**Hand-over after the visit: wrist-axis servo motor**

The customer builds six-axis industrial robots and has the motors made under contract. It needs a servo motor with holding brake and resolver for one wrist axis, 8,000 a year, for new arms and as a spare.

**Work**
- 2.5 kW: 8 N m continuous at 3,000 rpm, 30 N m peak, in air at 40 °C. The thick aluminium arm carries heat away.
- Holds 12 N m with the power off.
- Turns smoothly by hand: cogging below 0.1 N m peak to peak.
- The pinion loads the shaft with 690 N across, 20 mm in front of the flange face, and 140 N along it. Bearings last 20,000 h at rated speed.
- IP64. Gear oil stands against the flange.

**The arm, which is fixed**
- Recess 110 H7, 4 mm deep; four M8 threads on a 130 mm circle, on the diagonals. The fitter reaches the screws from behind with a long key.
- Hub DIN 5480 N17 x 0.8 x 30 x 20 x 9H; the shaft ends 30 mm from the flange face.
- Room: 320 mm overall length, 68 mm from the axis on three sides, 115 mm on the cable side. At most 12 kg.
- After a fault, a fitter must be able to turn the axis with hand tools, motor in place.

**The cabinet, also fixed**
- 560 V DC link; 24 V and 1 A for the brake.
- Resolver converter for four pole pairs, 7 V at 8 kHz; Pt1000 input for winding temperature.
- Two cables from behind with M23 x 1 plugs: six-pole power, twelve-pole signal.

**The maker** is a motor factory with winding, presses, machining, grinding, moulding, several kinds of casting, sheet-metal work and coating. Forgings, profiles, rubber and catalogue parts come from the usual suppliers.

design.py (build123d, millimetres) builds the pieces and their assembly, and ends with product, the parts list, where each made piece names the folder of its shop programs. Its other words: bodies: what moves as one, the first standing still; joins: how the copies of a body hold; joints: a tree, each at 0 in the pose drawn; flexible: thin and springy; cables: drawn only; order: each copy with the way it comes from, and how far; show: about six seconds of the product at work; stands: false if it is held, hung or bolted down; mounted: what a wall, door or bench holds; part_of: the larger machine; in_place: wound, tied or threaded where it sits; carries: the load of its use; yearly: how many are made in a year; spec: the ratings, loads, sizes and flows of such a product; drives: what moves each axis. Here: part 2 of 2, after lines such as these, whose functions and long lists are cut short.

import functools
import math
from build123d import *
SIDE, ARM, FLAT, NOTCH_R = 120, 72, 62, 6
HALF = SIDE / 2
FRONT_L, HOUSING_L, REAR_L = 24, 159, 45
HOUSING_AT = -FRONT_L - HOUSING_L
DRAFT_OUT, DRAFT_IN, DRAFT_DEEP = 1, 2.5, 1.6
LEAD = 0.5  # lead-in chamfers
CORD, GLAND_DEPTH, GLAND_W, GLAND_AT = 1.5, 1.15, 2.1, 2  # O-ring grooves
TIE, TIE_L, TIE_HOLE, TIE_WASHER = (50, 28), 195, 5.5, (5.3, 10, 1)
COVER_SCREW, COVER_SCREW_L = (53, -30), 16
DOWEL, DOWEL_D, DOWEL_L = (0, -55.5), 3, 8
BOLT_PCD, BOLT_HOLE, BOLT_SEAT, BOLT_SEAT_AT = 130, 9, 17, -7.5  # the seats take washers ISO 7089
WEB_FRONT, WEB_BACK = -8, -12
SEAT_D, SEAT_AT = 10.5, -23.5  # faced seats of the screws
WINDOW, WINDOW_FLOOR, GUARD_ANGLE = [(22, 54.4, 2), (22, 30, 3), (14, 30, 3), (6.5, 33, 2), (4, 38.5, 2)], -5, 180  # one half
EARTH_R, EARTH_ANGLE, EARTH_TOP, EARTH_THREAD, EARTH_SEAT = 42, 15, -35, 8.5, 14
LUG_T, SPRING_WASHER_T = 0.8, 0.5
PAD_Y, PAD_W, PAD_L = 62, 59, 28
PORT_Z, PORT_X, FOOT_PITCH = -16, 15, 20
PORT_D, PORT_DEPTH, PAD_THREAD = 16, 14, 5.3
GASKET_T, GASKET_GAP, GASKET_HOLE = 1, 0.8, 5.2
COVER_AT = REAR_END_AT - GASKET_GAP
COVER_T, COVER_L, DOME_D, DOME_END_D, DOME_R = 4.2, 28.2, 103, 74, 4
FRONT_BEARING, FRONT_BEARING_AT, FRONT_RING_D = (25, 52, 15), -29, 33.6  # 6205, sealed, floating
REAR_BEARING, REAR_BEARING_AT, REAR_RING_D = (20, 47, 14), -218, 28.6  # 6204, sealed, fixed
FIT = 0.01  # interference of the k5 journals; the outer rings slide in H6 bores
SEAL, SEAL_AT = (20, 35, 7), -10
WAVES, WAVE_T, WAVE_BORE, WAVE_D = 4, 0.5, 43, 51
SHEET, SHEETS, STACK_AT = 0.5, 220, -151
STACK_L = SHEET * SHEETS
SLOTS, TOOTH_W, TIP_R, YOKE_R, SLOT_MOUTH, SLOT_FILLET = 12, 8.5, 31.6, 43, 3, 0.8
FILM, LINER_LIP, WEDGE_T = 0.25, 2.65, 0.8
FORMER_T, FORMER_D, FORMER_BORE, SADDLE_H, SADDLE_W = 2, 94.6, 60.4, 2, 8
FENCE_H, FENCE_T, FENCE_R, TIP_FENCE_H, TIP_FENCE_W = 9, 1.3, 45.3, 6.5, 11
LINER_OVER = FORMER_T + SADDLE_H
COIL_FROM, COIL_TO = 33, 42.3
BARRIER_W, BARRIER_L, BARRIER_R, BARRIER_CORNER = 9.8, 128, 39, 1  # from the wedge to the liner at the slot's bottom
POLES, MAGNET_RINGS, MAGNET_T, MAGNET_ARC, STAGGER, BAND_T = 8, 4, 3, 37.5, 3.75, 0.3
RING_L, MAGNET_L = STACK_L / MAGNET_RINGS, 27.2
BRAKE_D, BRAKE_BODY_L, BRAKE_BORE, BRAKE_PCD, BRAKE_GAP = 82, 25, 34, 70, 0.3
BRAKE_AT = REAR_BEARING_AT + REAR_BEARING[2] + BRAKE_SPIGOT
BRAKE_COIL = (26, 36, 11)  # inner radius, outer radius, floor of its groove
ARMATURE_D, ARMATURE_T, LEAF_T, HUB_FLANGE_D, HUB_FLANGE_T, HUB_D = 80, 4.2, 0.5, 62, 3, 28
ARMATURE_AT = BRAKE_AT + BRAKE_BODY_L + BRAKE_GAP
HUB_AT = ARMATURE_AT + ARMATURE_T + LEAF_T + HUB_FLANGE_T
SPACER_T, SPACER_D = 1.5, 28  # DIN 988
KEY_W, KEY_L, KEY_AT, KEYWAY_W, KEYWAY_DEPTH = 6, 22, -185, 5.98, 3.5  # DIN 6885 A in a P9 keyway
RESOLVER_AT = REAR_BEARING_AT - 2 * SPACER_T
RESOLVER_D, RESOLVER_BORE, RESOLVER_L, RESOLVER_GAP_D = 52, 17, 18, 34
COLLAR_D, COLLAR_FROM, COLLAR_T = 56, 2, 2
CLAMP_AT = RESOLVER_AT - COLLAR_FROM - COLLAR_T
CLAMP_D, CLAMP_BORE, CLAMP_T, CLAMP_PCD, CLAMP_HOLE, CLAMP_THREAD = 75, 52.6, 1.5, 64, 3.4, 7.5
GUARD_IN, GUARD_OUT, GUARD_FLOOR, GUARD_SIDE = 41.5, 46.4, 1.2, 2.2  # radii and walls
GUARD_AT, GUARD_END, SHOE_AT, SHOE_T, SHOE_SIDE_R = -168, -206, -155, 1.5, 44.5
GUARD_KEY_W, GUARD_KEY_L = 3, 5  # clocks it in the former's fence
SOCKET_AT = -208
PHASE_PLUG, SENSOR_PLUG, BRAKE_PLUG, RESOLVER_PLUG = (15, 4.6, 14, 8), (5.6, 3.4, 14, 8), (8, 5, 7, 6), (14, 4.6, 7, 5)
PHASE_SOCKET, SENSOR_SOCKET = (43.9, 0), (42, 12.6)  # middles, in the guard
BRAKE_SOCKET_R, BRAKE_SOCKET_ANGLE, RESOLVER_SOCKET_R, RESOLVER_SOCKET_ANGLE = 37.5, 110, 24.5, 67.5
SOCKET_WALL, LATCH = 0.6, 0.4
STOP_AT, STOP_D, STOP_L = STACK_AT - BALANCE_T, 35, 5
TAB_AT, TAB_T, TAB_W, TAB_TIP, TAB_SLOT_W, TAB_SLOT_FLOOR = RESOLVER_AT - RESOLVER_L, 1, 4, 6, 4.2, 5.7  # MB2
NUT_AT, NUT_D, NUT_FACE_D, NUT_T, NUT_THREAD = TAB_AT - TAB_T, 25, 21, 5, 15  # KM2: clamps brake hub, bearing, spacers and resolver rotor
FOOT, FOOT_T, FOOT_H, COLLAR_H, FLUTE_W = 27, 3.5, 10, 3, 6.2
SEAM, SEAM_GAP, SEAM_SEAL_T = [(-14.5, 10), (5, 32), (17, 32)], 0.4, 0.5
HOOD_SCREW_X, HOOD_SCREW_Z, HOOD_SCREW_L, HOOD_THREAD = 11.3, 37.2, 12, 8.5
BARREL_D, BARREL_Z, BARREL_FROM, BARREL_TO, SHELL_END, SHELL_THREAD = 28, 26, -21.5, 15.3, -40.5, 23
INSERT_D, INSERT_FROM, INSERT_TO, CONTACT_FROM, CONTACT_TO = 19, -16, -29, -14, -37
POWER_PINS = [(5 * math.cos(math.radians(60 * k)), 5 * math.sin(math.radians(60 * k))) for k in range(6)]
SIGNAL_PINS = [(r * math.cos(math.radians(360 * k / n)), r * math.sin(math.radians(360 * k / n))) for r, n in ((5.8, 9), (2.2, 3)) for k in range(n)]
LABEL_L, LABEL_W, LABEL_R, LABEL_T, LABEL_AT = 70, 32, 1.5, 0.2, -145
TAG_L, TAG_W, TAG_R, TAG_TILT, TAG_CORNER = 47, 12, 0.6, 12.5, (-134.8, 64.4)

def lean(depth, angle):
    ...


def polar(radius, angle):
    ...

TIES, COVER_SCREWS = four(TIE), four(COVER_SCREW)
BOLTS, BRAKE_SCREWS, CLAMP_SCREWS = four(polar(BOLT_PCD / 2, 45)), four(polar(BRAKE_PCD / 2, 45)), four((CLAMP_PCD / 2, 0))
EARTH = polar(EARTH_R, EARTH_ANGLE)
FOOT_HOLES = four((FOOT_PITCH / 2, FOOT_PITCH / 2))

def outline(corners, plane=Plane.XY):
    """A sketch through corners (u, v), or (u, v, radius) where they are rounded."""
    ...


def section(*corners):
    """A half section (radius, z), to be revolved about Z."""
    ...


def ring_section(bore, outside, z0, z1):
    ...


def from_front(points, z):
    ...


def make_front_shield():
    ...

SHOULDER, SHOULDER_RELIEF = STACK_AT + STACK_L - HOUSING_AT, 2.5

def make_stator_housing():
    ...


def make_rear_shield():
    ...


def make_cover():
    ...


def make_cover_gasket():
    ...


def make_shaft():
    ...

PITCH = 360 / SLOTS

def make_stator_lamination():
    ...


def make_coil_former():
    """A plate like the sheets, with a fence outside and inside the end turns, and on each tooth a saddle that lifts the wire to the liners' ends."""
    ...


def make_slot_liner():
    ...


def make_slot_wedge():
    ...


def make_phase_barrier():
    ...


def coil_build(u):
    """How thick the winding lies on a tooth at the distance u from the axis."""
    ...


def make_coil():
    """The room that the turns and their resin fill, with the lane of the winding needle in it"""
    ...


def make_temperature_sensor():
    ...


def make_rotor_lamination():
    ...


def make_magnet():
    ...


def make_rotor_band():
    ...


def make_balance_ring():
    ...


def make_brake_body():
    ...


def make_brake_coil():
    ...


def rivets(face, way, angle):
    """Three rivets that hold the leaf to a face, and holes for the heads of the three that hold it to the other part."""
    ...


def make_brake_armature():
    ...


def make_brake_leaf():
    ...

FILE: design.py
def make_brake_hub():
    length, bore = HUB_AT - REAR_BEARING_AT - REAR_BEARING[2], REAR_BEARING[0] + 2 * FIT
    heads, rooms = rivets(-HUB_FLANGE_T, -1, 60)
    with BuildPart() as hub:
        revolve(section((bore / 2 + LEAD, 0), (HUB_FLANGE_D / 2, 0), (HUB_FLANGE_D / 2, -HUB_FLANGE_T), (BRAKE_BORE / 2 - 1, -HUB_FLANGE_T), (BRAKE_BORE / 2 - 1, 4 - length), (HUB_D / 2, 2 - length),
                        (HUB_D / 2, -length), (bore / 2, -length), (bore / 2, -LEAD)), Axis.Z)
        Box(KEY_W + 0.03, bore / 2 + 2.8, length, align=(Align.CENTER, Align.MIN, Align.MAX), mode=Mode.SUBTRACT)
        add(heads)
        add(rooms, mode=Mode.SUBTRACT)
    return hub.part


def make_key():
    with BuildPart() as key:
        with BuildSketch(Plane.ZX):
            SlotOverall(KEY_L, KEY_W)
        extrude(amount=KEY_W)
    return key.part


# Resolver: both parts hang from z = 0


def make_resolver_stator():
    r, collar, bore = RESOLVER_D / 2, COLLAR_D / 2, RESOLVER_GAP_D / 2
    with BuildPart() as stator:
        revolve(section((bore, 0), (r - LEAD, 0), (r, -LEAD), (r, -COLLAR_FROM), (collar, -COLLAR_FROM), (collar, -COLLAR_FROM - COLLAR_T), (r, -COLLAR_FROM - COLLAR_T),
                        (r, LEAD - RESOLVER_L), (r - LEAD, -RESOLVER_L), (r - 2, -RESOLVER_L), (r - 2, 1 - RESOLVER_L), (bore + 2, 1 - RESOLVER_L), (bore + 2, -RESOLVER_L), (bore, -RESOLVER_L)), Axis.Z)
    return stator.part


def make_resolver_rotor():
    with BuildPart() as rotor:
        revolve(ring_section(RESOLVER_BORE + 0.02, RESOLVER_GAP_D - 0.8, -RESOLVER_L, 0), Axis.Z)
        chamfer(rotor.edges().filter_by(GeomType.CIRCLE), 0.3)
    return rotor.part


def make_resolver_clamp():
    with BuildPart() as clamp:
        with BuildSketch():
            Circle(CLAMP_D / 2)
            Circle(CLAMP_BORE / 2, mode=Mode.SUBTRACT)
            with Locations(*CLAMP_SCREWS):
                Circle(CLAMP_HOLE / 2, mode=Mode.SUBTRACT)
        extrude(amount=CLAMP_T)
    return clamp.part


def make_lock_nut():
    with BuildPart() as nut:
        revolve(section((NUT_THREAD / 2, 0), (NUT_FACE_D / 2, 0), (NUT_D / 2, -1.2), (NUT_D / 2, -NUT_T), (NUT_THREAD / 2, -NUT_T)), Axis.Z)
        with PolarLocations(NUT_D / 2, 4):
            Box(4, 4, 2 * NUT_T + 1, mode=Mode.SUBTRACT)
    return nut.part


def make_tab_washer():
    """Its inner tab lies in the shaft, and one outer tab is bent into a slot of the nut."""
    r = NUT_FACE_D / 2
    with BuildPart() as washer:
        with BuildSketch():
            Circle(r)
            Circle(NUT_THREAD / 2 + 0.05, mode=Mode.SUBTRACT)
            with Locations((0, TAB_TIP)):
                Rectangle(TAB_W, 2, align=(Align.CENTER, Align.MIN))
            with PolarLocations(r - 0.5, 10, 90 + 360 / 11, 3600 / 11):
                Rectangle(4, 3.6, align=(Align.MIN, Align.CENTER))
        extrude(amount=-TAB_T)
        bent = [(r - 0.5, 0), (r + 0.1 + TAB_T, 0), (r + 0.1 + TAB_T, -4), (r + 0.1, -4), (r + 0.1, -TAB_T), (r - 0.5, -TAB_T)]
        extrude(outline(bent, Plane.YZ), 1.8, both=True)
    return washer.part


# Lead guard: it lies on X, at its stations

FENCE_AT, SHOE_R = STACK_AT - FORMER_T - FENCE_H, FENCE_R + FENCE_T + 0.2
LANES = [(y - size[0] / 2, y + size[0] / 2) for (_, y), size in ((PHASE_SOCKET, PHASE_PLUG), (SENSOR_SOCKET, SENSOR_PLUG))]
GUARD_INSIDE = [(GUARD_IN + 0.8, GUARD_END), (GUARD_IN, GUARD_END + 2), (GUARD_IN, GUARD_AT), (SHOE_SIDE_R, GUARD_AT), (SHOE_SIDE_R, FENCE_AT), (SHOE_R, FENCE_AT), (SHOE_R, SHOE_AT)]


def guard_cut(profile, y0, y1, draft):
    """What a revolved half section has between two flanks, which open outward by the draft."""
    near, far = GUARD_IN - 5, SHOE_R + 5
    spread = lean(far - near, abs(draft))
    first, last = (0, spread) if draft > 0 else (spread, 0)
    with BuildPart() as part:
        revolve(section(*profile), Axis.Z)
        extrude(outline([(near, y0 - first), (far, y0 - last), (far, y1 + last), (near, y1 + first)]), GUARD_END - 1, dir=(0, 0, 1), mode=Mode.INTERSECT)
    return part.part


def under_shoe():
    """The room through which the leads enter the tray."""
    return guard_cut([(GUARD_IN, GUARD_AT), (SHOE_R, GUARD_AT), (SHOE_R, FENCE_AT), (GUARD_IN, FENCE_AT)], LANES[0][0], LANES[1][1], -DRAFT_OUT)


def make_lead_guard():
    top, floor, socket = SHOE_R + SHOE_T, GUARD_IN + GUARD_FLOOR, SOCKET_AT + PHASE_PLUG[2]
    outside = [(top, SHOE_AT), (top, GUARD_AT - 2), (GUARD_OUT, GUARD_AT - 7), (GUARD_OUT, GUARD_END + 3), (GUARD_OUT - 1, GUARD_END)]
    lane = [(floor, GUARD_AT), (top + 1, GUARD_AT), (top + 1, GUARD_END), (GUARD_IN - 1, GUARD_END), (GUARD_IN - 1, socket), (floor, socket)]
    with BuildPart() as guard:
        add(guard_cut(GUARD_INSIDE + outside, LANES[0][0] - GUARD_SIDE, LANES[1][1] + GUARD_SIDE, -DRAFT_OUT))
        add(under_shoe(), mode=Mode.SUBTRACT)
        for y0, y1 in LANES:
            add(guard_cut(lane, y0 + 0.04, y1 - 0.04, 0.7 * DRAFT_OUT), mode=Mode.SUBTRACT)
        with Locations((FENCE_R + 0.1, 0, FENCE_AT)):
            Box(FENCE_T + SHOE_T / 2, GUARD_KEY_W - 0.1, GUARD_KEY_L - 0.2, align=(Align.MIN, Align.CENTER, Align.MIN))
    return guard.part


# Plugs and sockets: the row of contacts lies along Y, and the socket's mouth at z = 0; the contacts are left out


def plug_nose(size, play=0):
    """Its outline, with one corner cut off as the key."""
    x, y = size[1] / 2 - SOCKET_WALL + play, size[0] / 2 - SOCKET_WALL + play
    return outline([(-x, -y), (x, -y), (x, y - 0.8), (x - 0.8, y), (-x, y)])


def socket(size):
    width, height, length, _ = size
    with BuildPart() as part:
        with BuildSketch():
            RectangleRounded(height, width, SOCKET_WALL)
        extrude(amount=length)
        extrude(plug_nose(size, 0.03), 0.7 * length, dir=(0, 0, 1), mode=Mode.SUBTRACT)
        with Locations((0, 0, 1.5)):  # window for the latch
            Box(height, 2.4, 2.2, align=(Align.MIN, Align.CENTER, Align.MIN), mode=Mode.SUBTRACT)
    return part.part


def plug(size):
    width, height, length, grip = size
    x = height / 2 - SOCKET_WALL
    with BuildPart() as part:
        with BuildSketch():
            RectangleRounded(height, width, SOCKET_WALL)
        extrude(amount=-grip)
        extrude(plug_nose(size), 0.7 * length - 0.2, dir=(0, 0, 1))
        chamfer(part.edges().group_by(Axis.Z)[-1], 0.3)
        extrude(outline([(0, 1.55), (x + LATCH, 1.55), (x + LATCH, 2), (x, 3.5), (0, 3.5)], Plane.XZ), 1, both=True)
    return part.part


# Receptacles


def barrel_section(*corners):
    """A half section (x, radius) about the barrel's axis."""
    return outline(corners, Plane.XZ.shift_origin((0, 0, BARREL_Z)))


BARREL = Axis((0, 0, BARREL_Z), (1, 0, 0))


@functools.cache
def receptacle_housing():
    """Foot and elbow as one body. The swivel in the collar is left out"""
    r, top, neck = BARREL_D / 2, BARREL_Z + BARREL_D / 2, FOOT_H + COLLAR_H
    with BuildPart() as housing:
        Cone(17.2, 14.2, FOOT_H, align=(Align.CENTER, Align.CENTER, Align.MIN))
        with BuildSketch(mode=Mode.PRIVATE) as plate:
            RectangleRounded(FOOT, FOOT, 3)
        extrude(plate.sketch, FOOT_H, mode=Mode.INTERSECT)
        extrude(plate.sketch, FOOT_T)
        revolve(barrel_section((BARREL_FROM, 0), (BARREL_FROM, r - 0.1, 0.6), (BARREL_TO, r + 0.5, 1.5), (BARREL_TO, 0)), BARREL)
        revolve(section((0, FOOT_H), (r - 1.2, FOOT_H), (r - 1.2, neck), (r + 0.4, neck, 0.5), (r + 0.4, BARREL_Z - 3), (r - 1.5, BARREL_Z + 3), (0, BARREL_Z + 3)), Axis.Z)
        with BuildSketch(Plane.XZ):  # spanner flats
            with Locations((-10.5, BARREL_Z)):
                RectangleRounded(7, 8, 1.5)
        extrude(amount=r + 0.3, both=True)
        with Locations((0, 0, top - 1.2)):  # round boss on top
            Cylinder(2.7, 2.2, align=(Align.CENTER, Align.CENTER, Align.MIN), mode=Mode.SUBTRACT)
            Cylinder(2.1, 1.2, align=(Align.CENTER, Align.CENTER, Align.MIN))
        revolve(barrel_section((BARREL_FROM, 0), (BARREL_FROM, 11), (INSERT_FROM, 11), (INSERT_FROM, INSERT_D / 2 - 0.5), (1, INSERT_D / 2 - 0.5), (1, 0)), BARREL, mode=Mode.SUBTRACT)
        revolve(section((0, 0), (PORT_D / 2, 0), (PORT_D / 2, BARREL_Z - 2), (2, BARREL_Z + 4), (0, BARREL_Z + 4)), Axis.Z, mode=Mode.SUBTRACT)
    return housing.part


def seam_slab(low, high):
    """All that lies between two heights over the seam."""
    with BuildPart() as slab:
        extrude(outline([*[(x, z + low) for x, z in SEAM], *[(x, z + high) for x, z in SEAM[::-1]]], Plane.XZ), FOOT, both=True)
    return slab.part


def flutes():
    """The way of a straight driver to each foot screw, while the elbow is off."""
    with BuildPart() as part:
        with BuildSketch(Plane.XY.offset(FOOT_T)):
            for x, y in FOOT_HOLES:
                SlotCenterPoint((x, 1.5 * y), (x, y), FLUTE_W)
        extrude(amount=2 * BARREL_Z)
    return part.part


def make_receptacle_foot():
    with BuildPart() as foot:
        add(receptacle_housing())
        add(seam_slab(-2 * BARREL_Z, 0), mode=Mode.INTERSECT)
        add(flutes(), mode=Mode.SUBTRACT)
        with from_front(FOOT_HOLES, FOOT_T):
            Hole(1.6)
        with Locations((HOOD_SCREW_X, 0, SEAM[-1][1])):
            Hole(1.5, HOOD_THREAD)
        revolve(ring_section(18 - 0.2, 18 - 0.2 + 2 * GLAND_W, 0, GLAND_DEPTH), Axis.Z, mode=Mode.SUBTRACT)
    return foot.part


def make_receptacle_elbow():
    with BuildPart() as elbow:
        add(receptacle_housing())
        add(seam_slab(-2 * BARREL_Z, SEAM_GAP), mode=Mode.SUBTRACT)
        with Locations((HOOD_SCREW_X, 0, HOOD_SCREW_Z)):
            Cylinder(3, BARREL_D, align=(Align.CENTER, Align.CENTER, Align.MIN), mode=Mode.SUBTRACT)
            Hole(1.7)
    return elbow.part


def make_elbow_seal():
    with BuildPart() as seal:
        add(receptacle_housing())
        add(seam_slab(0, SEAM_SEAL_T), mode=Mode.INTERSECT)
        add(flutes(), mode=Mode.SUBTRACT)
        with Locations((HOOD_SCREW_X, 0, HOOD_SCREW_Z)):
            Hole(1.7)
    return seal.part


def make_shell_ring():
    """The rubber ring on which the plug's nut is tightened."""
    with BuildPart() as ring:
        r = SHELL_THREAD / 2 + 0.2
        revolve(barrel_section((BARREL_FROM, r), (BARREL_FROM, r + 1.2), (BARREL_FROM - 0.8, r + 1.2, 0.4), (BARREL_FROM - 0.8, r)), BARREL)
    return ring.part


def make_receptacle_shell():
    """The plated end; the M23 x 1 thread for the plug's nut is drawn as shallow rings"""
    r = SHELL_THREAD / 2
    crests = [p for k in range(12) for p in ((SHELL_END + k + 0.7, r), (SHELL_END + k + 1.2, r - 0.1))]
    with BuildPart() as shell:
        revolve(barrel_section((SHELL_END, 10), (SHELL_END, r - 0.7), *crests, (SHELL_END + 12.4, r - 0.5), (SHELL_END + 13.2, r - 0.5), (SHELL_END + 13.4, r), (SHELL_END + 15, r), (SHELL_END + 15, r - 0.9), (SHELL_END + 16.3, r - 0.9),
                               (SHELL_END + 16.3, r + 0.2), (BARREL_FROM, r + 0.2), (BARREL_FROM, 11), (INSERT_FROM, 11), (INSERT_FROM, INSERT_D / 2), (INSERT_TO, INSERT_D / 2), (INSERT_TO, 10)), BARREL)
        with Locations((SHELL_END + 2, 0, BARREL_Z + 10)):  # key that clocks the plug
            Box(INSERT_TO - SHELL_END - 2, 2, 1.6, align=(Align.MIN, Align.CENTER, Align.CENTER))
    return shell.part


def insert(pins, d):
    with BuildPart() as part:
        with BuildSketch(Plane.YZ.shift_origin((0, 0, BARREL_Z)).offset(INSERT_TO)):
            Circle(INSERT_D / 2)
            with Locations(*pins):
                Circle(d / 2, mode=Mode.SUBTRACT)
        extrude(amount=INSERT_FROM - INSERT_TO)
    return part.part


def contact(d):
    with BuildPart() as pin:
        revolve(outline([(CONTACT_TO, 0), (CONTACT_TO, d / 4), (CONTACT_TO + d / 2, d / 2), (INSERT_FROM, d / 2), (INSERT_FROM, d * 0.75), (CONTACT_FROM, d * 0.75), (CONTACT_FROM, 0)]), Axis.X)
    return pin.part


def make_power_insert():
    return insert(POWER_PINS, 2)


def make_signal_insert():
    return insert(SIGNAL_PINS, 1)


def make_power_contact():
    return contact(2)


def make_signal_contact():
    return contact(1)


def make_earth_lug():
    with BuildPart() as lug:
        with BuildSketch():
            Circle(4)
            Rectangle(9, 3.6, align=(Align.MIN, Align.CENTER))
            Circle(2.15, mode=Mode.SUBTRACT)
        extrude(amount=LUG_T)
        with BuildSketch(Plane.YZ.offset(7)):
            with Locations((0, 2)):
                Circle(1.9)
        extrude(amount=5)
    return lug.part


def make_rating_label():
    with BuildPart() as label:
        with BuildSketch():
            RectangleRounded(LABEL_L, LABEL_W, LABEL_R)
        extrude(amount=LABEL_T)
    return label.part


def make_tag():
    with BuildPart() as tag:
        with BuildSketch():
            RectangleRounded(TAG_L, TAG_W, TAG_R, align=Align.MAX)
        extrude(amount=FILM)
    return tag.part


# Standard parts
# A bearing is its two rings: the balls between them, which also earth the shaft, are left out


def bearing_inner(sizes, ring_d):
    with BuildPart() as ring:
        revolve(ring_section(sizes[0], ring_d, 0, sizes[2]), Axis.Z)
    return ring.part


def bearing_outer(sizes, ring_d):
    with BuildPart() as ring:
        revolve(ring_section(ring_d + 0.6, sizes[1], 0, sizes[2]), Axis.Z)
        chamfer(ring.edges().filter_by(GeomType.CIRCLE).sort_by(SortBy.RADIUS)[-2:], 0.3)
    return ring.part


def make_wave_spring():
    """3.6 high when free, and drawn 0.2 higher than its room"""
    room = WEB_BACK - FRONT_BEARING_AT - FRONT_BEARING[2]
    r, swing = (WAVE_D + WAVE_BORE) / 4, (room + 0.2 - WAVE_T) / 2
    with BuildPart() as spring:
        for angle in range(5, 356, 5):
            middle = (*polar(r, angle), room / 2 + swing * math.sin(math.radians(WAVES * angle)))
            with BuildSketch(Plane(middle, x_dir=(*polar(1, angle), 0), z_dir=(*polar(1, angle + 90), 0))):
                Rectangle((WAVE_D - WAVE_BORE) / 2, WAVE_T)
        loft()
    return spring.part


def make_shaft_seal():
    """The lip faces the gear oil and is drawn 0.2 into the shaft."""
    r, outer, width = SEAL[0] / 2, SEAL[1] / 2, SEAL[2]
    with BuildPart() as seal:
        revolve(section((r + 0.6, 0), (outer - LEAD, 0), (outer, LEAD), (outer, width), (outer - 1.5, width), (outer - 1.5, 1.6), (r + 2.2, 1.6), (r + 1.8, 3.5), (r + 2.2, 5.6), (r + 0.6, 5.8), (r - 0.2, 4.6), (r + 0.7, 2.5)), Axis.Z)
    return seal.part


def flat_ring(bore, outside, thickness):
    with BuildPart() as ring:
        revolve(ring_section(bore, outside, 0, thickness), Axis.Z)
    return ring.part


def o_ring(bore):
    with BuildPart() as ring:
        Torus((bore + CORD) / 2, CORD / 2)
    return ring.part


def make_dowel():
    with BuildPart() as dowel:
        revolve(section((0, 0), (DOWEL_D / 2 - 0.4, 0), (DOWEL_D / 2, 0.4), (DOWEL_D / 2, DOWEL_L - 0.4), (DOWEL_D / 2 - 0.4, DOWEL_L), (0, DOWEL_L)), Axis.Z)
    return dowel.part


def shank(d, length):
    return [(0, -length), (0.38 * d, -length), (d / 2, 0.12 * d - length), (d / 2, 0)]


def cap_screw(d, length):
    head, key = {3: (5.5, 2.5), 5: (8.5, 4)}[d]
    with BuildPart() as screw:
        revolve(section(*shank(d, length), (head / 2, 0), (head / 2, 0.9 * d), (head / 2 - 0.08 * d, d), (0, d)), Axis.Z)
        with BuildSketch(Plane.XY.offset(d)):
            RegularPolygon(key / 2, 6, major_radius=False)
        extrude(amount=-0.55 * d, mode=Mode.SUBTRACT)
    return screw.part


def pan_screw(d, length):
    head, high = {4: (8, 3.1), 5: (9.5, 3.7)}[d]
    with BuildPart() as screw:
        revolve(section(*shank(d, length), (head / 2, 0), (head / 2, high, 0.55 * high), (0, high)), Axis.Z)
        with BuildSketch(Plane.XY.offset(high)):
            Rectangle(d * 0.9, d * 0.2)
            Rectangle(d * 0.2, d * 0.9)
        extrude(amount=-0.55 * high, mode=Mode.SUBTRACT)
    return screw.part


# Places: the motor lies on its lower flat, with the shaft toward +x

MOTOR = Location(Plane((0, 0, HALF), x_dir=(0, 1, 0), z_dir=(1, 0, 0)))
RECEPTACLES = [Location((HOUSING_AT + PORT_Z, side * PORT_X, HALF + PAD_Y)) for side in (-1, 1)]  # power, signal
STACK_MIDDLE = STACK_AT + STACK_L / 2
SENSOR_ANGLE, LUG_ANGLE = 210, 125
TURNED_OVER = (False, True, True, False)  # the rotor sheets under each ring of magnets
AGAINST_RIB = (1, 1, -1, -1)  # the way in which the bonding fixture turns each ring, until its magnets lie on the ribs


def at(station, point=(0, 0), turn=0, flip=False):
    return MOTOR * Pos(*point, station) * Rot(0, 0, turn) * Rot(180 * flip, 0, 0)


def rotor_sheet(k):
    over = TURNED_OVER[k * MAGNET_RINGS // SHEETS]
    return at(STACK_AT + (k + over) * SHEET, turn=180 * over, flip=over)


def magnet_angle(k):
    ring, pole_number = divmod(k, POLES)
    return pole_number * 360 / POLES + (-STAGGER if TURNED_OVER[ring] else STAGGER) + AGAINST_RIB[ring] * STAGGER / 2


# The mouths of the sockets
PHASE_MOUTH, SENSOR_MOUTH = (at(SOCKET_AT, turn=GUARD_ANGLE) * Pos(*middle) for middle in (PHASE_SOCKET, SENSOR_SOCKET))
BRAKE_MOUTH = at(BRAKE_AT - BRAKE_PLUG[2], turn=BRAKE_SOCKET_ANGLE) * Pos(BRAKE_SOCKET_R, 0)
RESOLVER_MOUTH = at(RESOLVER_AT - RESOLVER_L - RESOLVER_PLUG[1] / 2, turn=RESOLVER_SOCKET_ANGLE) * Pos(RESOLVER_SOCKET_R, 0) * Rot(180, 0, 0) * Rot(0, -90, 0)


def spot(point, station):
    """A point of a cross-section as a point of the product."""
    x, y = tuple(point)[:2]
    return Vector(station, x, HALF + y)


def lead(d, finish, *corners):
    """A wire through corners, each bent at 3.3 diameters or at the radius given with it."""
    points = [c[0] if isinstance(c, tuple) else c for c in corners]
    ways = [(b - a).normalized() for a, b in zip(points, points[1:])]
    through = [(points[0], ways[0])]
    for corner, point, before, after in zip(corners[1:], points[1:], ways, ways[1:]):
        reach = lean(corner[1] if isinstance(corner, tuple) else 3.3 * d, before.get_angle(after) / 2)
        through += [(point - before * reach, before), (point + after * reach, after)]
    through.append((points[-1], ways[-1]))
    return {"d": d, "finish": finish, "through": [["stator", [round(v, 2) for v in p], [round(v, 3) for v in way]] for p, way in through]}


def from_contact(receptacle, pin, down_to):
    """From a contact's crimp barrel round the elbow and down through the foot."""
    base = RECEPTACLES[receptacle].position
    return [base + Vector(CONTACT_FROM, pin[0], BARREL_Z + pin[1]), (base + Vector(pin[1], pin[0], BARREL_Z + pin[1]), 12.5 + pin[1]), Vector(base.X + pin[1], base.Y + pin[0], HALF + down_to)]


def pole(mouth, across, depth):
    """A point on the line of one contact of a plug and its socket."""
    return (mouth * Pos(0, across, depth)).position


def round_the_shaft(radius, start, end, station, bend=20):
    """The corners of a lead's way between two angles, without its ends."""
    steps = round(abs(end - start) / 19)
    return [(spot(polar(radius, start + (end - start) * k / steps), station), bend) for k in range(1, steps)]


def coil_end(radius, angle):
    return spot(polar(radius, angle), STACK_AT - LINER_OVER - coil_build(radius) + 0.3)


def link(finish, radius, start, end):
    """The sleeved wire from one coil to the next of its phase, or to the star point, in a ring behind the end winding."""
    return lead(1.6, finish, coil_end(radius, start), *round_the_shaft(radius, start, end, LINKS_AT, 10), coil_end(radius, end))


LINKS_AT, ENTRY_AT = STACK_AT - 14, FENCE_AT - 0.2  # the rings of links, and where the leads turn into the guard
# The resolver's leads lie in a bow, whose slack lets its stator be turned by 45 degrees each way to set the zero
RIBBON_AT, RIBBON_X, RIBBON_PITCH = -212, 21, 2.2  # where they lie side by side behind the window
BOW_AT, BOW_R, BOW_ANGLE, BOW_STEP = -227, 44, 32, 3.5
# finish, radius of its ring of links, first coil, and place across the plug
PHASES = [("brown plastic", 34, 150, -5), ("black plastic", 37.3, 180, 0), ("grey plastic", 40.6, 210, 5)]


def winding_leads():
    """The stator's own wires: the links, and the leads along the guard to their sockets."""
    wires, last = [], PHASES[-1][2] + 270
    for finish, radius, first, across in PHASES:
        end = pole(PHASE_MOUTH, across, PHASE_PLUG[2])
        wires.append(lead(2.4, finish, coil_end(41, first - 1.6 * across), Vector(ENTRY_AT if across else GUARD_AT + 2, end.Y, end.Z), end))
        wires += [link(finish, radius, first + 90 * k + 3, first + 90 * k + 87) for k in range(3)]
        if first + 270 < last:  # star point
            wires.append(link("blue plastic", radius, first + 273, last + 3))
    for side in (-1, 1):
        start, end, station = polar(COIL_TO + 1.2, SENSOR_ANGLE + 1.5 * side), pole(SENSOR_MOUTH, side, SENSOR_PLUG[2]), ENTRY_AT - 2.8 - 0.7 * side
        wires.append(lead(1.2, "white plastic", spot(start, STACK_AT - FORMER_T - 6), spot(start, station), Vector(station, end.Y, end.Z), end))
    return wires


def power_harness():
    """From the power receptacle through the top window, and round the hub to the phase plug, the brake plug and the earth lug."""
    wires = []
    for (finish, _, _, across), pin, height, corner in zip(PHASES, (3, 2, 4), (42, 41.5, 48), ((-19.8, 38.3), (-17, 39.8), (-15.5, 41))):
        behind = PHASE_PLUG[3] + 10.6 + across / 2
        station = SOCKET_AT - behind
        wires.append(lead(2.4, finish, *from_contact(0, POWER_PINS[pin], height), spot(corner, station), *round_the_shaft(43.5, 118, GUARD_ANGLE - 3, station),
                          pole(PHASE_MOUTH, across, -behind), pole(PHASE_MOUTH, across, -PHASE_PLUG[3])))
    for finish, pin, height, across in (("red plastic", 1, 46, -1.25), ("blue plastic", 5, 49, 1.25)):
        way, turn = from_contact(0, POWER_PINS[pin], height), pole(BRAKE_MOUTH, across, -BRAKE_PLUG[3] - 5.5)
        wires.append(lead(1.5, finish, *way, Vector(turn.X, turn.Y, way[-1].Z), turn, pole(BRAKE_MOUTH, across, -BRAKE_PLUG[3])))
    lug = [spot(Vector(EARTH) + Vector(polar(far, LUG_ANGLE)), HOUSING_AT + EARTH_TOP - 2) for far in (21, 12)]
    wires.append(lead(2.4, "#7fb21f plastic", *from_contact(0, POWER_PINS[0], 44.5), spot((1, 41), -211), spot((13, 34), -216), *lug))
    return wires


def signal_harness():
    """From the signal receptacle through the top window to the resolver plug, and behind the phases to the sensor plug."""
    wires = []
    for k, (pin, colour) in enumerate(zip((0, 8, 9, 7, 11, 6), ("red", "black", "yellow", "blue", "white", "orange"))):
        turn, end = (pole(RESOLVER_MOUTH, 5 - 2 * k, -RESOLVER_PLUG[3] - far) for far in (8.5, 0))
        way, bow = from_contact(1, SIGNAL_PINS[pin], 43), spot(polar(BOW_R, BOW_ANGLE + k * BOW_STEP), BOW_AT)
        wires.append(lead(1.2, f"{colour} plastic", *way, Vector(RIBBON_AT, RIBBON_X - k * RIBBON_PITCH, way[-1].Z), bow, turn, end))
    for side, pin in ((-1, 4), (1, 5)):
        behind = SENSOR_PLUG[3] + 16.5 + 0.7 * side
        station = SOCKET_AT - behind
        wires.append(lead(1.2, "white plastic", *from_contact(1, SIGNAL_PINS[pin], 46 + side), spot(polar(41.5 + 0.7 * side, 80 - side), station), *round_the_shaft(42, 80, GUARD_ANGLE + 16, station),
                          pole(SENSOR_MOUTH, side, -behind), pole(SENSOR_MOUTH, side, -SENSOR_PLUG[3])))
    return wires


if __name__ == "__main__":
    stator_lamination, rotor_lamination, coil, liner, barrier, magnet = make_stator_lamination(), make_rotor_lamination(), make_coil(), make_slot_liner(), make_phase_barrier(), make_magnet()
    former, wedge, balance_ring, dowel, body_ring, foot_ring = make_coil_former(), make_slot_wedge(), make_balance_ring(), make_dowel(), o_ring(98), o_ring(18)
    foot, elbow, shell, power_contact, signal_contact = make_receptacle_foot(), make_receptacle_elbow(), make_receptacle_shell(), make_power_contact(), make_signal_contact()
    tie_screw, washer, brake_screw, small_screw, cover_screw = cap_screw(5, TIE_L), flat_ring(*TIE_WASHER), cap_screw(5, 12), cap_screw(3, 8), pan_screw(5, COVER_SCREW_L)
    spacer, elbow_seal, shell_ring, hood_screw = flat_ring(REAR_BEARING[0] + 0.1, SPACER_D, SPACER_T), make_elbow_seal(), make_shell_ring(), cap_screw(3, HOOD_SCREW_L)

    assembly = Compound(children=[
        at(0) * make_front_shield(),  # Front shield-1
        at(HOUSING_AT) * make_stator_housing(),  # Stator housing-1
        at(HOUSING_AT) * make_rear_shield(),  # Rear shield-1
        at(COVER_AT) * make_cover(),  # Cover-1
        at(COVER_AT - (GASKET_T - GASKET_GAP) / 2) * make_cover_gasket(),  # Cover gasket-1
        *[at(COVER_AT - COVER_T, p, flip=True) * cover_screw for p in COVER_SCREWS],  # Cover screw
        *[at(HOUSING_AT + SEAT_AT - TIE_WASHER[2], p, flip=True) * tie_screw for p in TIES],  # Tie screw
        *[at(HOUSING_AT + SEAT_AT, p, flip=True) * washer for p in TIES],  # Sealing washer
        *[at(z - DOWEL_L / 2, DOWEL) * dowel for z in (-FRONT_L, HOUSING_AT)],  # Dowel
        *[at(z + way * (GLAND_AT + GLAND_W / 2)) * body_ring for z, way in ((-FRONT_L, -1), (HOUSING_AT, 1))],  # Body O-ring
        *[at(STACK_AT + k * SHEET) * stator_lamination for k in range(SHEETS)],  # Stator lamination
        *[at(z, flip=flip) * former for z, flip in ((STACK_AT + STACK_L, False), (STACK_AT, True))],  # Coil former
        *[at(STACK_AT - LINER_OVER, turn=(k + 0.5) * PITCH) * liner for k in range(SLOTS)],  # Slot liner
        *[at(STACK_AT - LINER_OVER, turn=(k + 0.5) * PITCH) * wedge for k in range(SLOTS)],  # Slot wedge
        *[at(STACK_MIDDLE, turn=k * PITCH) * coil for k in range(SLOTS)],  # Coil
        *[at(STACK_MIDDLE, turn=(k + 0.5) * PITCH) * Plane.ZX.location * Pos(0, BARRIER_R, -FILM / 2) * barrier for k in range(SLOTS)],  # Phase barrier
        at(STACK_AT - FORMER_T, polar(COIL_TO + 1.2, SENSOR_ANGLE), SENSOR_ANGLE, flip=True) * make_temperature_sensor(),  # Temperature sensor-1
        at(0, turn=GUARD_ANGLE) * make_lead_guard(),  # Lead guard-1
        PHASE_MOUTH * socket(PHASE_PLUG),  # Phase socket-1
        PHASE_MOUTH * plug(PHASE_PLUG),  # Phase plug-1
        SENSOR_MOUTH * socket(SENSOR_PLUG),  # Sensor socket-1
        SENSOR_MOUTH * plug(SENSOR_PLUG),  # Sensor plug-1
        at(0) * make_shaft(),  # Shaft-1
        *[rotor_sheet(k) * rotor_lamination for k in range(SHEETS)],  # Rotor lamination
        *[at(z) * balance_ring for z in (STOP_AT, STACK_AT + STACK_L)],  # Balance ring
        *[at(STACK_AT + (k // POLES + 0.5) * RING_L, turn=magnet_angle(k) - MAGNET_ARC / 2) * magnet for k in range(POLES * MAGNET_RINGS)],  # Magnet
        at(STACK_AT) * make_rotor_band(),  # Rotor band-1
        at(FRONT_BEARING_AT) * bearing_inner(FRONT_BEARING, FRONT_RING_D),  # Front bearing inner ring-1
        at(FRONT_BEARING_AT) * bearing_outer(FRONT_BEARING, FRONT_RING_D),  # Front bearing outer ring-1
        at(FRONT_BEARING_AT + FRONT_BEARING[2]) * make_wave_spring(),  # Wave spring-1
        at(SEAL_AT) * make_shaft_seal(),  # Shaft seal-1
        at(REAR_BEARING_AT) * bearing_inner(REAR_BEARING, REAR_RING_D),  # Rear bearing inner ring-1
        at(REAR_BEARING_AT) * bearing_outer(REAR_BEARING, REAR_RING_D),  # Rear bearing outer ring-1
        *[at(REAR_BEARING_AT - k * SPACER_T) * spacer for k in (1, 2)],  # Spacer
        at(KEY_AT, (0, REAR_BEARING[0] / 2 - KEYWAY_DEPTH)) * make_key(),  # Key-1
        at(BRAKE_AT) * make_brake_body(),  # Brake body-1
        at(BRAKE_AT) * make_brake_coil(),  # Brake coil-1
        at(ARMATURE_AT) * make_brake_armature(),  # Brake armature-1
        at(ARMATURE_AT + ARMATURE_T) * make_brake_leaf(),  # Brake leaf-1
        at(HUB_AT) * make_brake_hub(),  # Brake hub-1
        BRAKE_MOUTH * socket(BRAKE_PLUG),  # Brake socket-1
        BRAKE_MOUTH * plug(BRAKE_PLUG),  # Brake plug-1
        *[at(HOUSING_AT + SEAT_AT, p, flip=True) * brake_screw for p in BRAKE_SCREWS],  # Brake screw
        at(RESOLVER_AT) * make_resolver_stator(),  # Resolver stator-1
        at(RESOLVER_AT) * make_resolver_rotor(),  # Resolver rotor-1
        RESOLVER_MOUTH * socket(RESOLVER_PLUG),  # Resolver socket-1
        RESOLVER_MOUTH * plug(RESOLVER_PLUG),  # Resolver plug-1
        at(TAB_AT) * make_tab_washer(),  # Tab washer-1
        at(NUT_AT) * make_lock_nut(),  # Lock nut-1
        at(CLAMP_AT - CLAMP_T) * make_resolver_clamp(),  # Resolver clamp-1
        *[at(CLAMP_AT - CLAMP_T, p, flip=True) * small_screw for p in CLAMP_SCREWS],  # Clamp screw
        at(HOUSING_AT + EARTH_TOP, EARTH, LUG_ANGLE, flip=True) * make_earth_lug(),  # Earth lug-1
        at(HOUSING_AT + EARTH_TOP - LUG_T, EARTH, flip=True) * flat_ring(4.3, 9, SPRING_WASHER_T),  # Earth washer-1
        at(HOUSING_AT + EARTH_TOP - LUG_T - SPRING_WASHER_T, EARTH, flip=True) * pan_screw(4, 8),  # Earth screw-1
        *[pad * Pos(0, 0, GLAND_DEPTH / 2) * foot_ring for pad in RECEPTACLES],  # Foot O-ring
        *[pad * foot for pad in RECEPTACLES],  # Receptacle foot
        *[pad * Pos(x, y, FOOT_T) * small_screw for pad in RECEPTACLES for x, y in FOOT_HOLES],  # Foot screw
        *[pad * Pos(0, 0, (SEAM_GAP - SEAM_SEAL_T) / 2) * elbow_seal for pad in RECEPTACLES],  # Elbow seal
        *[pad * elbow for pad in RECEPTACLES],  # Receptacle elbow
        *[pad * Pos(HOOD_SCREW_X, 0, HOOD_SCREW_Z) * hood_screw for pad in RECEPTACLES],  # Elbow screw
        *[pad * shell for pad in RECEPTACLES],  # Receptacle shell
        *[pad * shell_ring for pad in RECEPTACLES],  # Shell ring
        RECEPTACLES[0] * make_power_insert(),  # Power insert-1
        RECEPTACLES[1] * make_signal_insert(),  # Signal insert-1
        *[RECEPTACLES[0] * Pos(0, y, BARREL_Z + z) * power_contact for y, z in POWER_PINS],  # Power contact
        *[RECEPTACLES[1] * Pos(0, y, BARREL_Z + z) * signal_contact for y, z in SIGNAL_PINS],  # Signal contact
        Location((LABEL_AT, 0, SIDE)) * make_rating_label(),  # Rating label-1
        Location((TAG_CORNER[0], ARM / 2 + FILM, HALF + TAG_CORNER[1]), (90, 0, TAG_TILT)) * make_tag(),  # Tag-1
    ])


def copies(name, count):
    return [f"{name}-{k + 1}" for k in range(count)]


def made(folder, material, finish, **more):
    return {"folder": folder, "material": material, "finish": finish, **more}


def tapped(points, d, pitch, start, end):
    return [{"male": False, "d": d, "pitch": pitch, "from": [x, y, start], "to": [x, y, end]} for x, y in points]


def stacked(name):
    """Steps that lay the sheets of a stack one on the other."""
    return [{"put": [f"{name}-1"]}, *[{"put": [sheet], "from": FRONT, "travel": 2} for sheet in copies(name, SHEETS)[1:]]]


def put(what, way, travel):
    return {"put": [what] if isinstance(what, str) else what, "from": way, "travel": travel}


FRONT, REAR, TOP = [1, 0, 0], [-1, 0, 0], [0, 0, 1]
BRAKE = "permanent-magnet holding brake 15 N m, 24 V 18 W, 82 x 33, with matched flange hub and 2-pole socket"
RESOLVER = "frameless resolver size 21, 52 x 18, 4 pole pairs, 7 V 8 kHz, bore 17, with 6-pole socket"
RECEPTACLE = "M23 angled rotatable receptacle IP67 with screwed hood, 6 poles 630 V 30 A or 12 poles 160 V 7 A"
COILS, LINERS, WEDGES, MAGNETS = copies("Coil", SLOTS), copies("Slot liner", SLOTS), copies("Slot wedge", SLOTS), copies("Magnet", POLES * MAGNET_RINGS)
STATOR_SHEETS, ROTOR_SHEETS = copies("Stator lamination", SHEETS), copies("Rotor lamination", SHEETS)
SOME = slice(5, None, 10)  # the rotor stack is pressed on and its magnets are bonded along their whole length; every tenth sheet is listed for it
IN_SEAT = slice(round((STACK_L - SHOULDER_RELIEF) / SHEET) + 1)  # the last stator sheets lie over the relief at the shoulder
BRAKE_PARTS = ["Brake body-1", "Brake coil-1", "Brake socket-1", "Brake armature-1", "Brake leaf-1", "Brake hub-1"]


def sheets_under(k):
    """The rotor sheets that one magnet lies on."""
    count = SHEETS // MAGNET_RINGS
    return ROTOR_SHEETS[k // POLES * count:][:count]


def connector(name, grams):
    return {"bought": name, "material": "PA6-GF30 V0", "finish": "white plastic", "grams": grams}


product = {
    "name": "Robot axis servo motor, 2.5 kW, with brake and resolver",
    "yearly": 8000,
    "part_of": "six-axis industrial robot",
    "pieces": {
        "Front shield": made("front_shield", "aluminium A380", "black paint"),
        "Stator housing": made("stator_housing", "aluminium 6063-T6", "black paint"),
        "Rear shield": made("rear_shield", "aluminium A380", "black paint"),
        "Cover": made("cover", "aluminium A380", "black paint"),
        "Cover gasket": made("cover_gasket", "rubber FKM", "black rubber"),
        "Shaft": made("shaft", "alloy steel 42CrMo4", "steel"),
        "Stator lamination": made("stator_lamination", "electrical steel M400-50A", "steel"),
        "Rotor lamination": made("rotor_lamination", "electrical steel M400-50A", "steel"),
        "Coil former": made("coil_former", "PPS-GF40", "beige plastic"),
        "Slot liner": made("slot_liner", "PET", "white plastic"),  # liner, wedge and barrier are class F laminate of polyester film and fleece
        "Slot wedge": made("slot_wedge", "PET", "white plastic"),
        "Phase barrier": made("phase_barrier", "PET", "white plastic"),
        "Balance ring": made("balance_ring", "aluminium 7075-T6", "aluminium"),
        "Resolver clamp": made("resolver_clamp", "spring steel", "blackened steel"),
        "Lead guard": made("lead_guard", "PPS-GF40", "beige plastic"),
        "Rating label": made("rating_label", "PET", "#b4b6b6 plastic"),
        "Tag": made("tag", "PET", "black plastic"),
        "Coil": {"bought": "enamelled copper winding wire 1.0 mm, class 200, 31 turns", "material": "copper", "finish": "copper", "grams": 59},
        "Temperature sensor": {"bought": "Pt1000 winding temperature sensor in a ceramic case", "material": "ceramic", "finish": "white ceramic", "grams": 0.25},
        "Magnet": {"bought": "NdFeB arc magnet N42SH, R26.05 x R29.05 x 27.2, nickel plated", "material": "NdFeB", "finish": "nickel", "grams": 11},
        "Rotor band": {"bought": "glass-fibre and epoxy banding tape 0.3", "material": "glass fibre", "finish": "#c9bb7a plastic", "grams": 11},
        # both bearings are ordered in motor grade: clearance C3, two FKM seals, polyurea grease for 160 C
        "Front bearing inner ring": {"bought": "BEARING 6205"},
        "Front bearing outer ring": {"bought": "BEARING 6205"},
        "Rear bearing inner ring": {"bought": "BEARING 6204"},
        "Rear bearing outer ring": {"bought": "BEARING 6204"},
        "Wave spring": {"bought": "wave spring 51 x 43 x 0.5 for bearing 6205, free height 3.6, 130 N at 2", "material": "spring steel", "finish": "blackened steel", "grams": 2.3, "flexible": True},
        "Shaft seal": {"bought": "radial shaft seal DIN 3760 A 20 x 35 x 7 FKM", "material": "rubber FKM", "finish": "brown rubber", "grams": 7},
        "Spacer": {"bought": "shim ring DIN 988 20 x 28 x 1.5", "material": "steel", "finish": "steel", "grams": 3.5},
        "Tab washer": {"bought": "tab washer DIN 5406 MB2", "material": "steel", "finish": "steel", "grams": 2.5},
        "Key": {"bought": "parallel key DIN 6885 A 6 x 6 x 22", "material": "steel C45", "finish": "steel", "grams": 6},
        "Brake body": {"bought": BRAKE, "material": "steel", "finish": "zinc steel", "grams": 620, "threads": tapped(BRAKE_SCREWS, 5, 0.8, 0, BRAKE_COIL[2] - 1.5)},
        "Brake coil": {"bought": BRAKE, "material": "copper", "finish": "copper", "grams": 130},
        "Brake armature": {"bought": BRAKE, "material": "steel", "finish": "steel", "grams": 135},
        "Brake leaf": {"bought": BRAKE, "material": "spring steel", "finish": "blackened steel", "grams": 7},
        "Brake hub": {"bought": BRAKE, "material": "steel", "finish": "steel", "grams": 170},
        "Resolver stator": {"bought": RESOLVER, "material": "steel", "finish": "stainless steel", "grams": 130},
        "Resolver rotor": {"bought": RESOLVER, "material": "steel", "finish": "steel", "grams": 70},
        "Lock nut": {"bought": "lock nut DIN 981 KM2, M15 x 1", "material": "steel", "finish": "steel", "grams": 10, "threads": tapped([(0, 0)], NUT_THREAD, 1, 0, -NUT_T)},
        "Phase socket": connector("keyed wire-to-wire socket, 3 poles, pitch 5, 630 V 25 A", 2),
        "Phase plug": connector("keyed plug with latch, 3 poles, pitch 5, 630 V 25 A", 2),
        "Sensor socket": connector("keyed wire-to-wire socket, 2 poles, pitch 2, 100 V 2 A", 0.3),
        "Sensor plug": connector("keyed plug with latch, 2 poles, pitch 2, 100 V 2 A", 0.4),
        "Brake socket": connector(BRAKE, 0.3),
        "Brake plug": connector("keyed plug with latch, 2 poles, pitch 2.5, 250 V 3 A", 0.5),
        "Resolver socket": connector(RESOLVER, 0.5),
        "Resolver plug": connector("keyed plug with latch, 6 poles, pitch 2, 100 V 2 A", 0.8),
        "Receptacle foot": {"bought": RECEPTACLE, "material": "zinc", "finish": "black paint", "grams": 60, "threads": tapped([(HOOD_SCREW_X, 0)], 3, 0.5, SEAM[-1][1], SEAM[-1][1] - HOOD_THREAD)},
        "Receptacle elbow": {"bought": RECEPTACLE, "material": "zinc", "finish": "black paint", "grams": 50},
        "Elbow seal": {"bought": RECEPTACLE, "material": "rubber FKM", "finish": "black rubber", "grams": 0.4},
        "Shell ring": {"bought": RECEPTACLE, "material": "rubber FKM", "finish": "#1f5a48 rubber", "grams": 0.1},
        "Receptacle shell": {"bought": RECEPTACLE, "material": "zinc", "finish": "nickel", "grams": 15},
        "Power insert": {"bought": RECEPTACLE, "material": "PA6-GF30 V0", "finish": "grey plastic", "grams": 5},
        "Signal insert": {"bought": RECEPTACLE, "material": "PA6-GF30 V0", "finish": "grey plastic", "grams": 5},
        "Power contact": {"bought": RECEPTACLE, "material": "brass", "finish": "gold", "grams": 0.7},
        "Signal contact": {"bought": RECEPTACLE, "material": "brass", "finish": "gold", "grams": 0.2},
        "Earth lug": {"bought": "ring terminal DIN 46234 4-2.5", "material": "copper", "finish": "tin", "grams": 1},
        "Body O-ring": {"bought": "ORING 98x1.5", "material": "rubber FKM"},
        "Foot O-ring": {"bought": "ORING 18x1.5", "material": "rubber FKM"},
        "Sealing washer": {"bought": "steel sealing washer 5.3 x 10 x 1, 300 HV, faced with 0.02 of FKM", "material": "steel", "finish": "blackened steel", "grams": 0.4},
        "Dowel": {"bought": f"ISO2338 {DOWEL_D}x{DOWEL_L}"},
        "Tie screw": {"bought": f"motor tie screw M5 x {TIE_L}, socket cap head, 10.9", "material": "steel", "finish": "zinc steel", "grams": 31,
                      "threads": [{"male": True, "d": 5, "pitch": 0.8, "from": [0, 0, 22 - TIE_L], "to": [0, 0, -TIE_L]}]},
        # tie, brake, clamp and foot screws go in with locking compound
        "Earth washer": {"bought": "DIN137 M4"},
        "Cover screw": {"bought": f"ISO7045 M5x{COVER_SCREW_L}", "finish": "black paint"},
        "Brake screw": {"bought": "ISO4762 M5x12"},
        "Clamp screw": {"bought": "ISO4762 M3x8"},
        "Foot screw": {"bought": "ISO4762 M3x8", "finish": "black paint"},
        "Elbow screw": {"bought": f"ISO4762 M3x{HOOD_SCREW_L}", "finish": "black paint"},
        "Earth screw": {"bought": "ISO7045 M4x8"},
    },
    "bodies": {
        "stator": ["Stator housing-1"],
        "rotor": ["Shaft-1", *ROTOR_SHEETS, *copies("Balance ring", 2), *MAGNETS, "Rotor band-1", "Front bearing inner ring-1", "Rear bearing inner ring-1", "Key-1",
                  *BRAKE_PARTS[3:], *copies("Spacer", 2), "Resolver rotor-1", "Tab washer-1", "Lock nut-1"],
    },
    "joins": [
        # the sheets are bonded by the varnish of their strip, the stator is shrunk in, and the rotor stack is pressed on
        *[[a, b, "glue"] for sheets in (STATOR_SHEETS, ROTOR_SHEETS) for a, b in zip(sheets, sheets[1:])],
        *[[sheet, "Stator housing-1", "press"] for sheet in STATOR_SHEETS[IN_SEAT]],
        *[[sheet, "Shaft-1", "press"] for sheet in ROTOR_SHEETS[SOME]],
        # impregnating resin
        ["Coil former-1", STATOR_SHEETS[-1], "glue"], ["Coil former-2", STATOR_SHEETS[0], "glue"],
        *[[liner, other, "glue"] for liner, wedge in zip(LINERS, WEDGES) for other in ("Coil former-1", wedge)],
        *[[coil, other, "glue"] for coil, *others in zip(COILS, LINERS, copies("Phase barrier", SLOTS)) for other in others],
        ["Temperature sensor-1", COILS[round(SENSOR_ANGLE / PITCH)], "glue"],
        # epoxy
        *[[magnet, other, "glue"] for k, magnet in enumerate(MAGNETS) for other in ("Rotor band-1", *sheets_under(k)[SOME])],
        *[["Lead guard-1", other, "glue"] for other in ("Coil former-2", "Phase socket-1", "Sensor socket-1")], ["Brake socket-1", "Brake body-1", "glue"],
        # seats
        *[[ring, "Shaft-1", "press"] for ring in (*copies("Balance ring", 2), "Front bearing inner ring-1", "Rear bearing inner ring-1", "Key-1")],
        ["Shaft seal-1", "Front shield-1", "press"], ["Dowel-1", "Front shield-1", "press"], ["Dowel-2", "Rear shield-1", "press"],
        ["Resolver clamp-1", "Resolver stator-1", "clamp"],
        *[[f"{name} plug-1", f"{name} socket-1", "snap"] for name in ("Phase", "Sensor", "Brake", "Resolver")],
        ["Rating label-1", "Stator housing-1", "glue"], ["Tag-1", "Stator housing-1", "glue"],
    ],
    "joints": [{"name": "shaft", "type": "hinge", "on": "stator", "moves": "rotor", "at": [0, 0, HALF], "axis": [1, 0, 0]}],
    # Ratings of the warm motor: 8 N m at 6 A and 3000 rpm, and 30 N m at 24 A
    "drives": [{"joint": "shaft", "by": ["Coil-1", "Magnet-1"], "rated": 8, "peak": 30, "speed": 18000, "brake": True}],
    # Power receptacle, from the drive in the robot's cabinet (560 V DC link), which holds the fuses and trips on current and on the Pt1000:
    #   U, V, W: 290 V and 6 A rated, 24 A peak, 1.5 mm2, by the phase plug and along the guard, each through four coils in series to the star point
    #   earth: 1.5 mm2 to the ring lug on the rear shield
    #   brake: 24 V DC, 0.75 A, by the brake plug, from the cabinet's brake output; the stop button cuts it and the drive, and the brake closes
    # Signal receptacle, to the robot's resolver converter:
    #   resolver, by the resolver plug: excitation 7 V, 8 kHz, 50 mA; sine; cosine
    #   Pt1000 in the winding, by the sensor plug and along the guard: 1 mA
    # The winding's leads are laced into the guard before impregnation; the lacing is left out
    "cables": [*winding_leads(), *power_harness(), *signal_harness()],
    "order": [
        {"group": "guard", "steps": [{"put": ["Lead guard-1"]}, put(["Phase socket-1", "Sensor socket-1"], REAR, 20)]},
        {"group": "wound stator", "steps": [
            *stacked("Stator lamination"),
            put("Coil former-1", FRONT, 10), put("Coil former-2", REAR, 10), put(LINERS, REAR, 135),
            *[{"put": [coil], "in_place": "wound"} for coil in COILS],
            put(WEDGES, REAR, 135), put(copies("Phase barrier", SLOTS), REAR, 140), put("Temperature sensor-1", REAR, 15), put("@guard", REAR, 15)]},
        {"put": ["Stator housing-1"]},
        put("@wound stator", REAR, 160),
        {"group": "rotor stack", "steps": stacked("Rotor lamination")},
        {"group": "rear end", "steps": [{"put": ["Rear shield-1"]}, put("Dowel-2", FRONT, 10), put("Body O-ring-2", FRONT, 10)]},
        # the finished rotor shows its brake's gap all round in front of the spigot, where a feeler gauge checks it
        {"group": "rotor", "steps": [
            {"put": ["Shaft-1"]}, put("Balance ring-1", FRONT, 190), put("@rotor stack", FRONT, 190), put("Balance ring-2", FRONT, 75),
            *[put(magnet, [0, *polar(1, magnet_angle(k))], 10) for k, magnet in enumerate(MAGNETS)],
            {"put": ["Rotor band-1"], "in_place": "wound"},
            put("Key-1", TOP, 10), put(BRAKE_PARTS, REAR, 90),
            put(["Rear bearing inner ring-1", "Rear bearing outer ring-1"], REAR, 55),
            put(["Front bearing inner ring-1", "Front bearing outer ring-1"], FRONT, 60),
            put("@rear end", REAR, 80), put(copies("Brake screw", 4), REAR, 50),
            put("Spacer-1", REAR, 40), put("Spacer-2", REAR, 40), put(["Resolver stator-1", "Resolver socket-1", "Resolver rotor-1"], REAR, 40),
            put("Tab washer-1", REAR, 20), put("Lock nut-1", REAR, 20), put("Resolver clamp-1", REAR, 35), put(copies("Clamp screw", 4), REAR, 35)]},
        # as the rear shield goes home, the guard carries the winding's sockets through its window
        put("@rotor", REAR, 240),
        {"group": "front end", "steps": [{"put": ["Front shield-1"]}, put("Dowel-1", REAR, 10), put("Body O-ring-1", REAR, 10), put("Wave spring-1", REAR, 25)]},
        put("@front end", FRONT, 65),
        put(copies("Sealing washer", 4), REAR, 45), put(copies("Tie screw", 4), REAR, 230),
        put("Shaft seal-1", FRONT, 45),
        put(copies("Foot O-ring", 2), TOP, 10), put(copies("Receptacle foot", 2), TOP, 20), put(copies("Foot screw", 8), TOP, 40), put(copies("Elbow seal", 2), TOP, 30),
        # each elbow comes with its harness crimped in; the plugs go down through the foot and out at the top window
        put(["Receptacle elbow-1", "Receptacle shell-1", "Shell ring-1", "Power insert-1", *copies("Power contact", len(POWER_PINS))], TOP, 30),
        put(["Receptacle elbow-2", "Receptacle shell-2", "Shell ring-2", "Signal insert-1", *copies("Signal contact", len(SIGNAL_PINS))], TOP, 30),
        put(copies("Elbow screw", 2), TOP, 20),
        put("Earth lug-1", REAR, 40), put("Earth washer-1", REAR, 40), put("Earth screw-1", REAR, 45),
        {"put": ["Brake plug-1"], "path": [[-BRAKE_PLUG[2], 0, 0], [0, *polar(4, BRAKE_SOCKET_ANGLE)], [-25, 0, 0]]},  # past the rim of the clamp
        put(["Phase plug-1", "Sensor plug-1"], REAR, 35), put("Resolver plug-1", [0, *polar(1, RESOLVER_SOCKET_ANGLE)], 10),
        put("Cover gasket-1", REAR, 35), put("Cover-1", REAR, 35), put(copies("Cover screw", 4), REAR, 25),
        put("Rating label-1", TOP, 10), put("Tag-1", [0, 1, 0], 30),
    ],
    "show": [{"move": {"shaft": 360}, "seconds": 1.5}, {"move": {"shaft": -180}, "seconds": 1.5}, {"move": {"shaft": 1080}, "seconds": 3, "steady": True}],
    "carries": [{"on": ["Shaft-1"], "newtons": 690}],
    "stands": False,
    "mounted": ["Front shield-1"],
    "spec": {
        "size": [287, SIDE, 162], "grams": 10900, "volts": 400, "watts": 2500, "ip": 64,
        "mates": [["Front shield-1", f"PCD {BOLT_PCD}"]],
        "loads": [{"joint": "shaft", "newton_metres": 30}],
    },
}
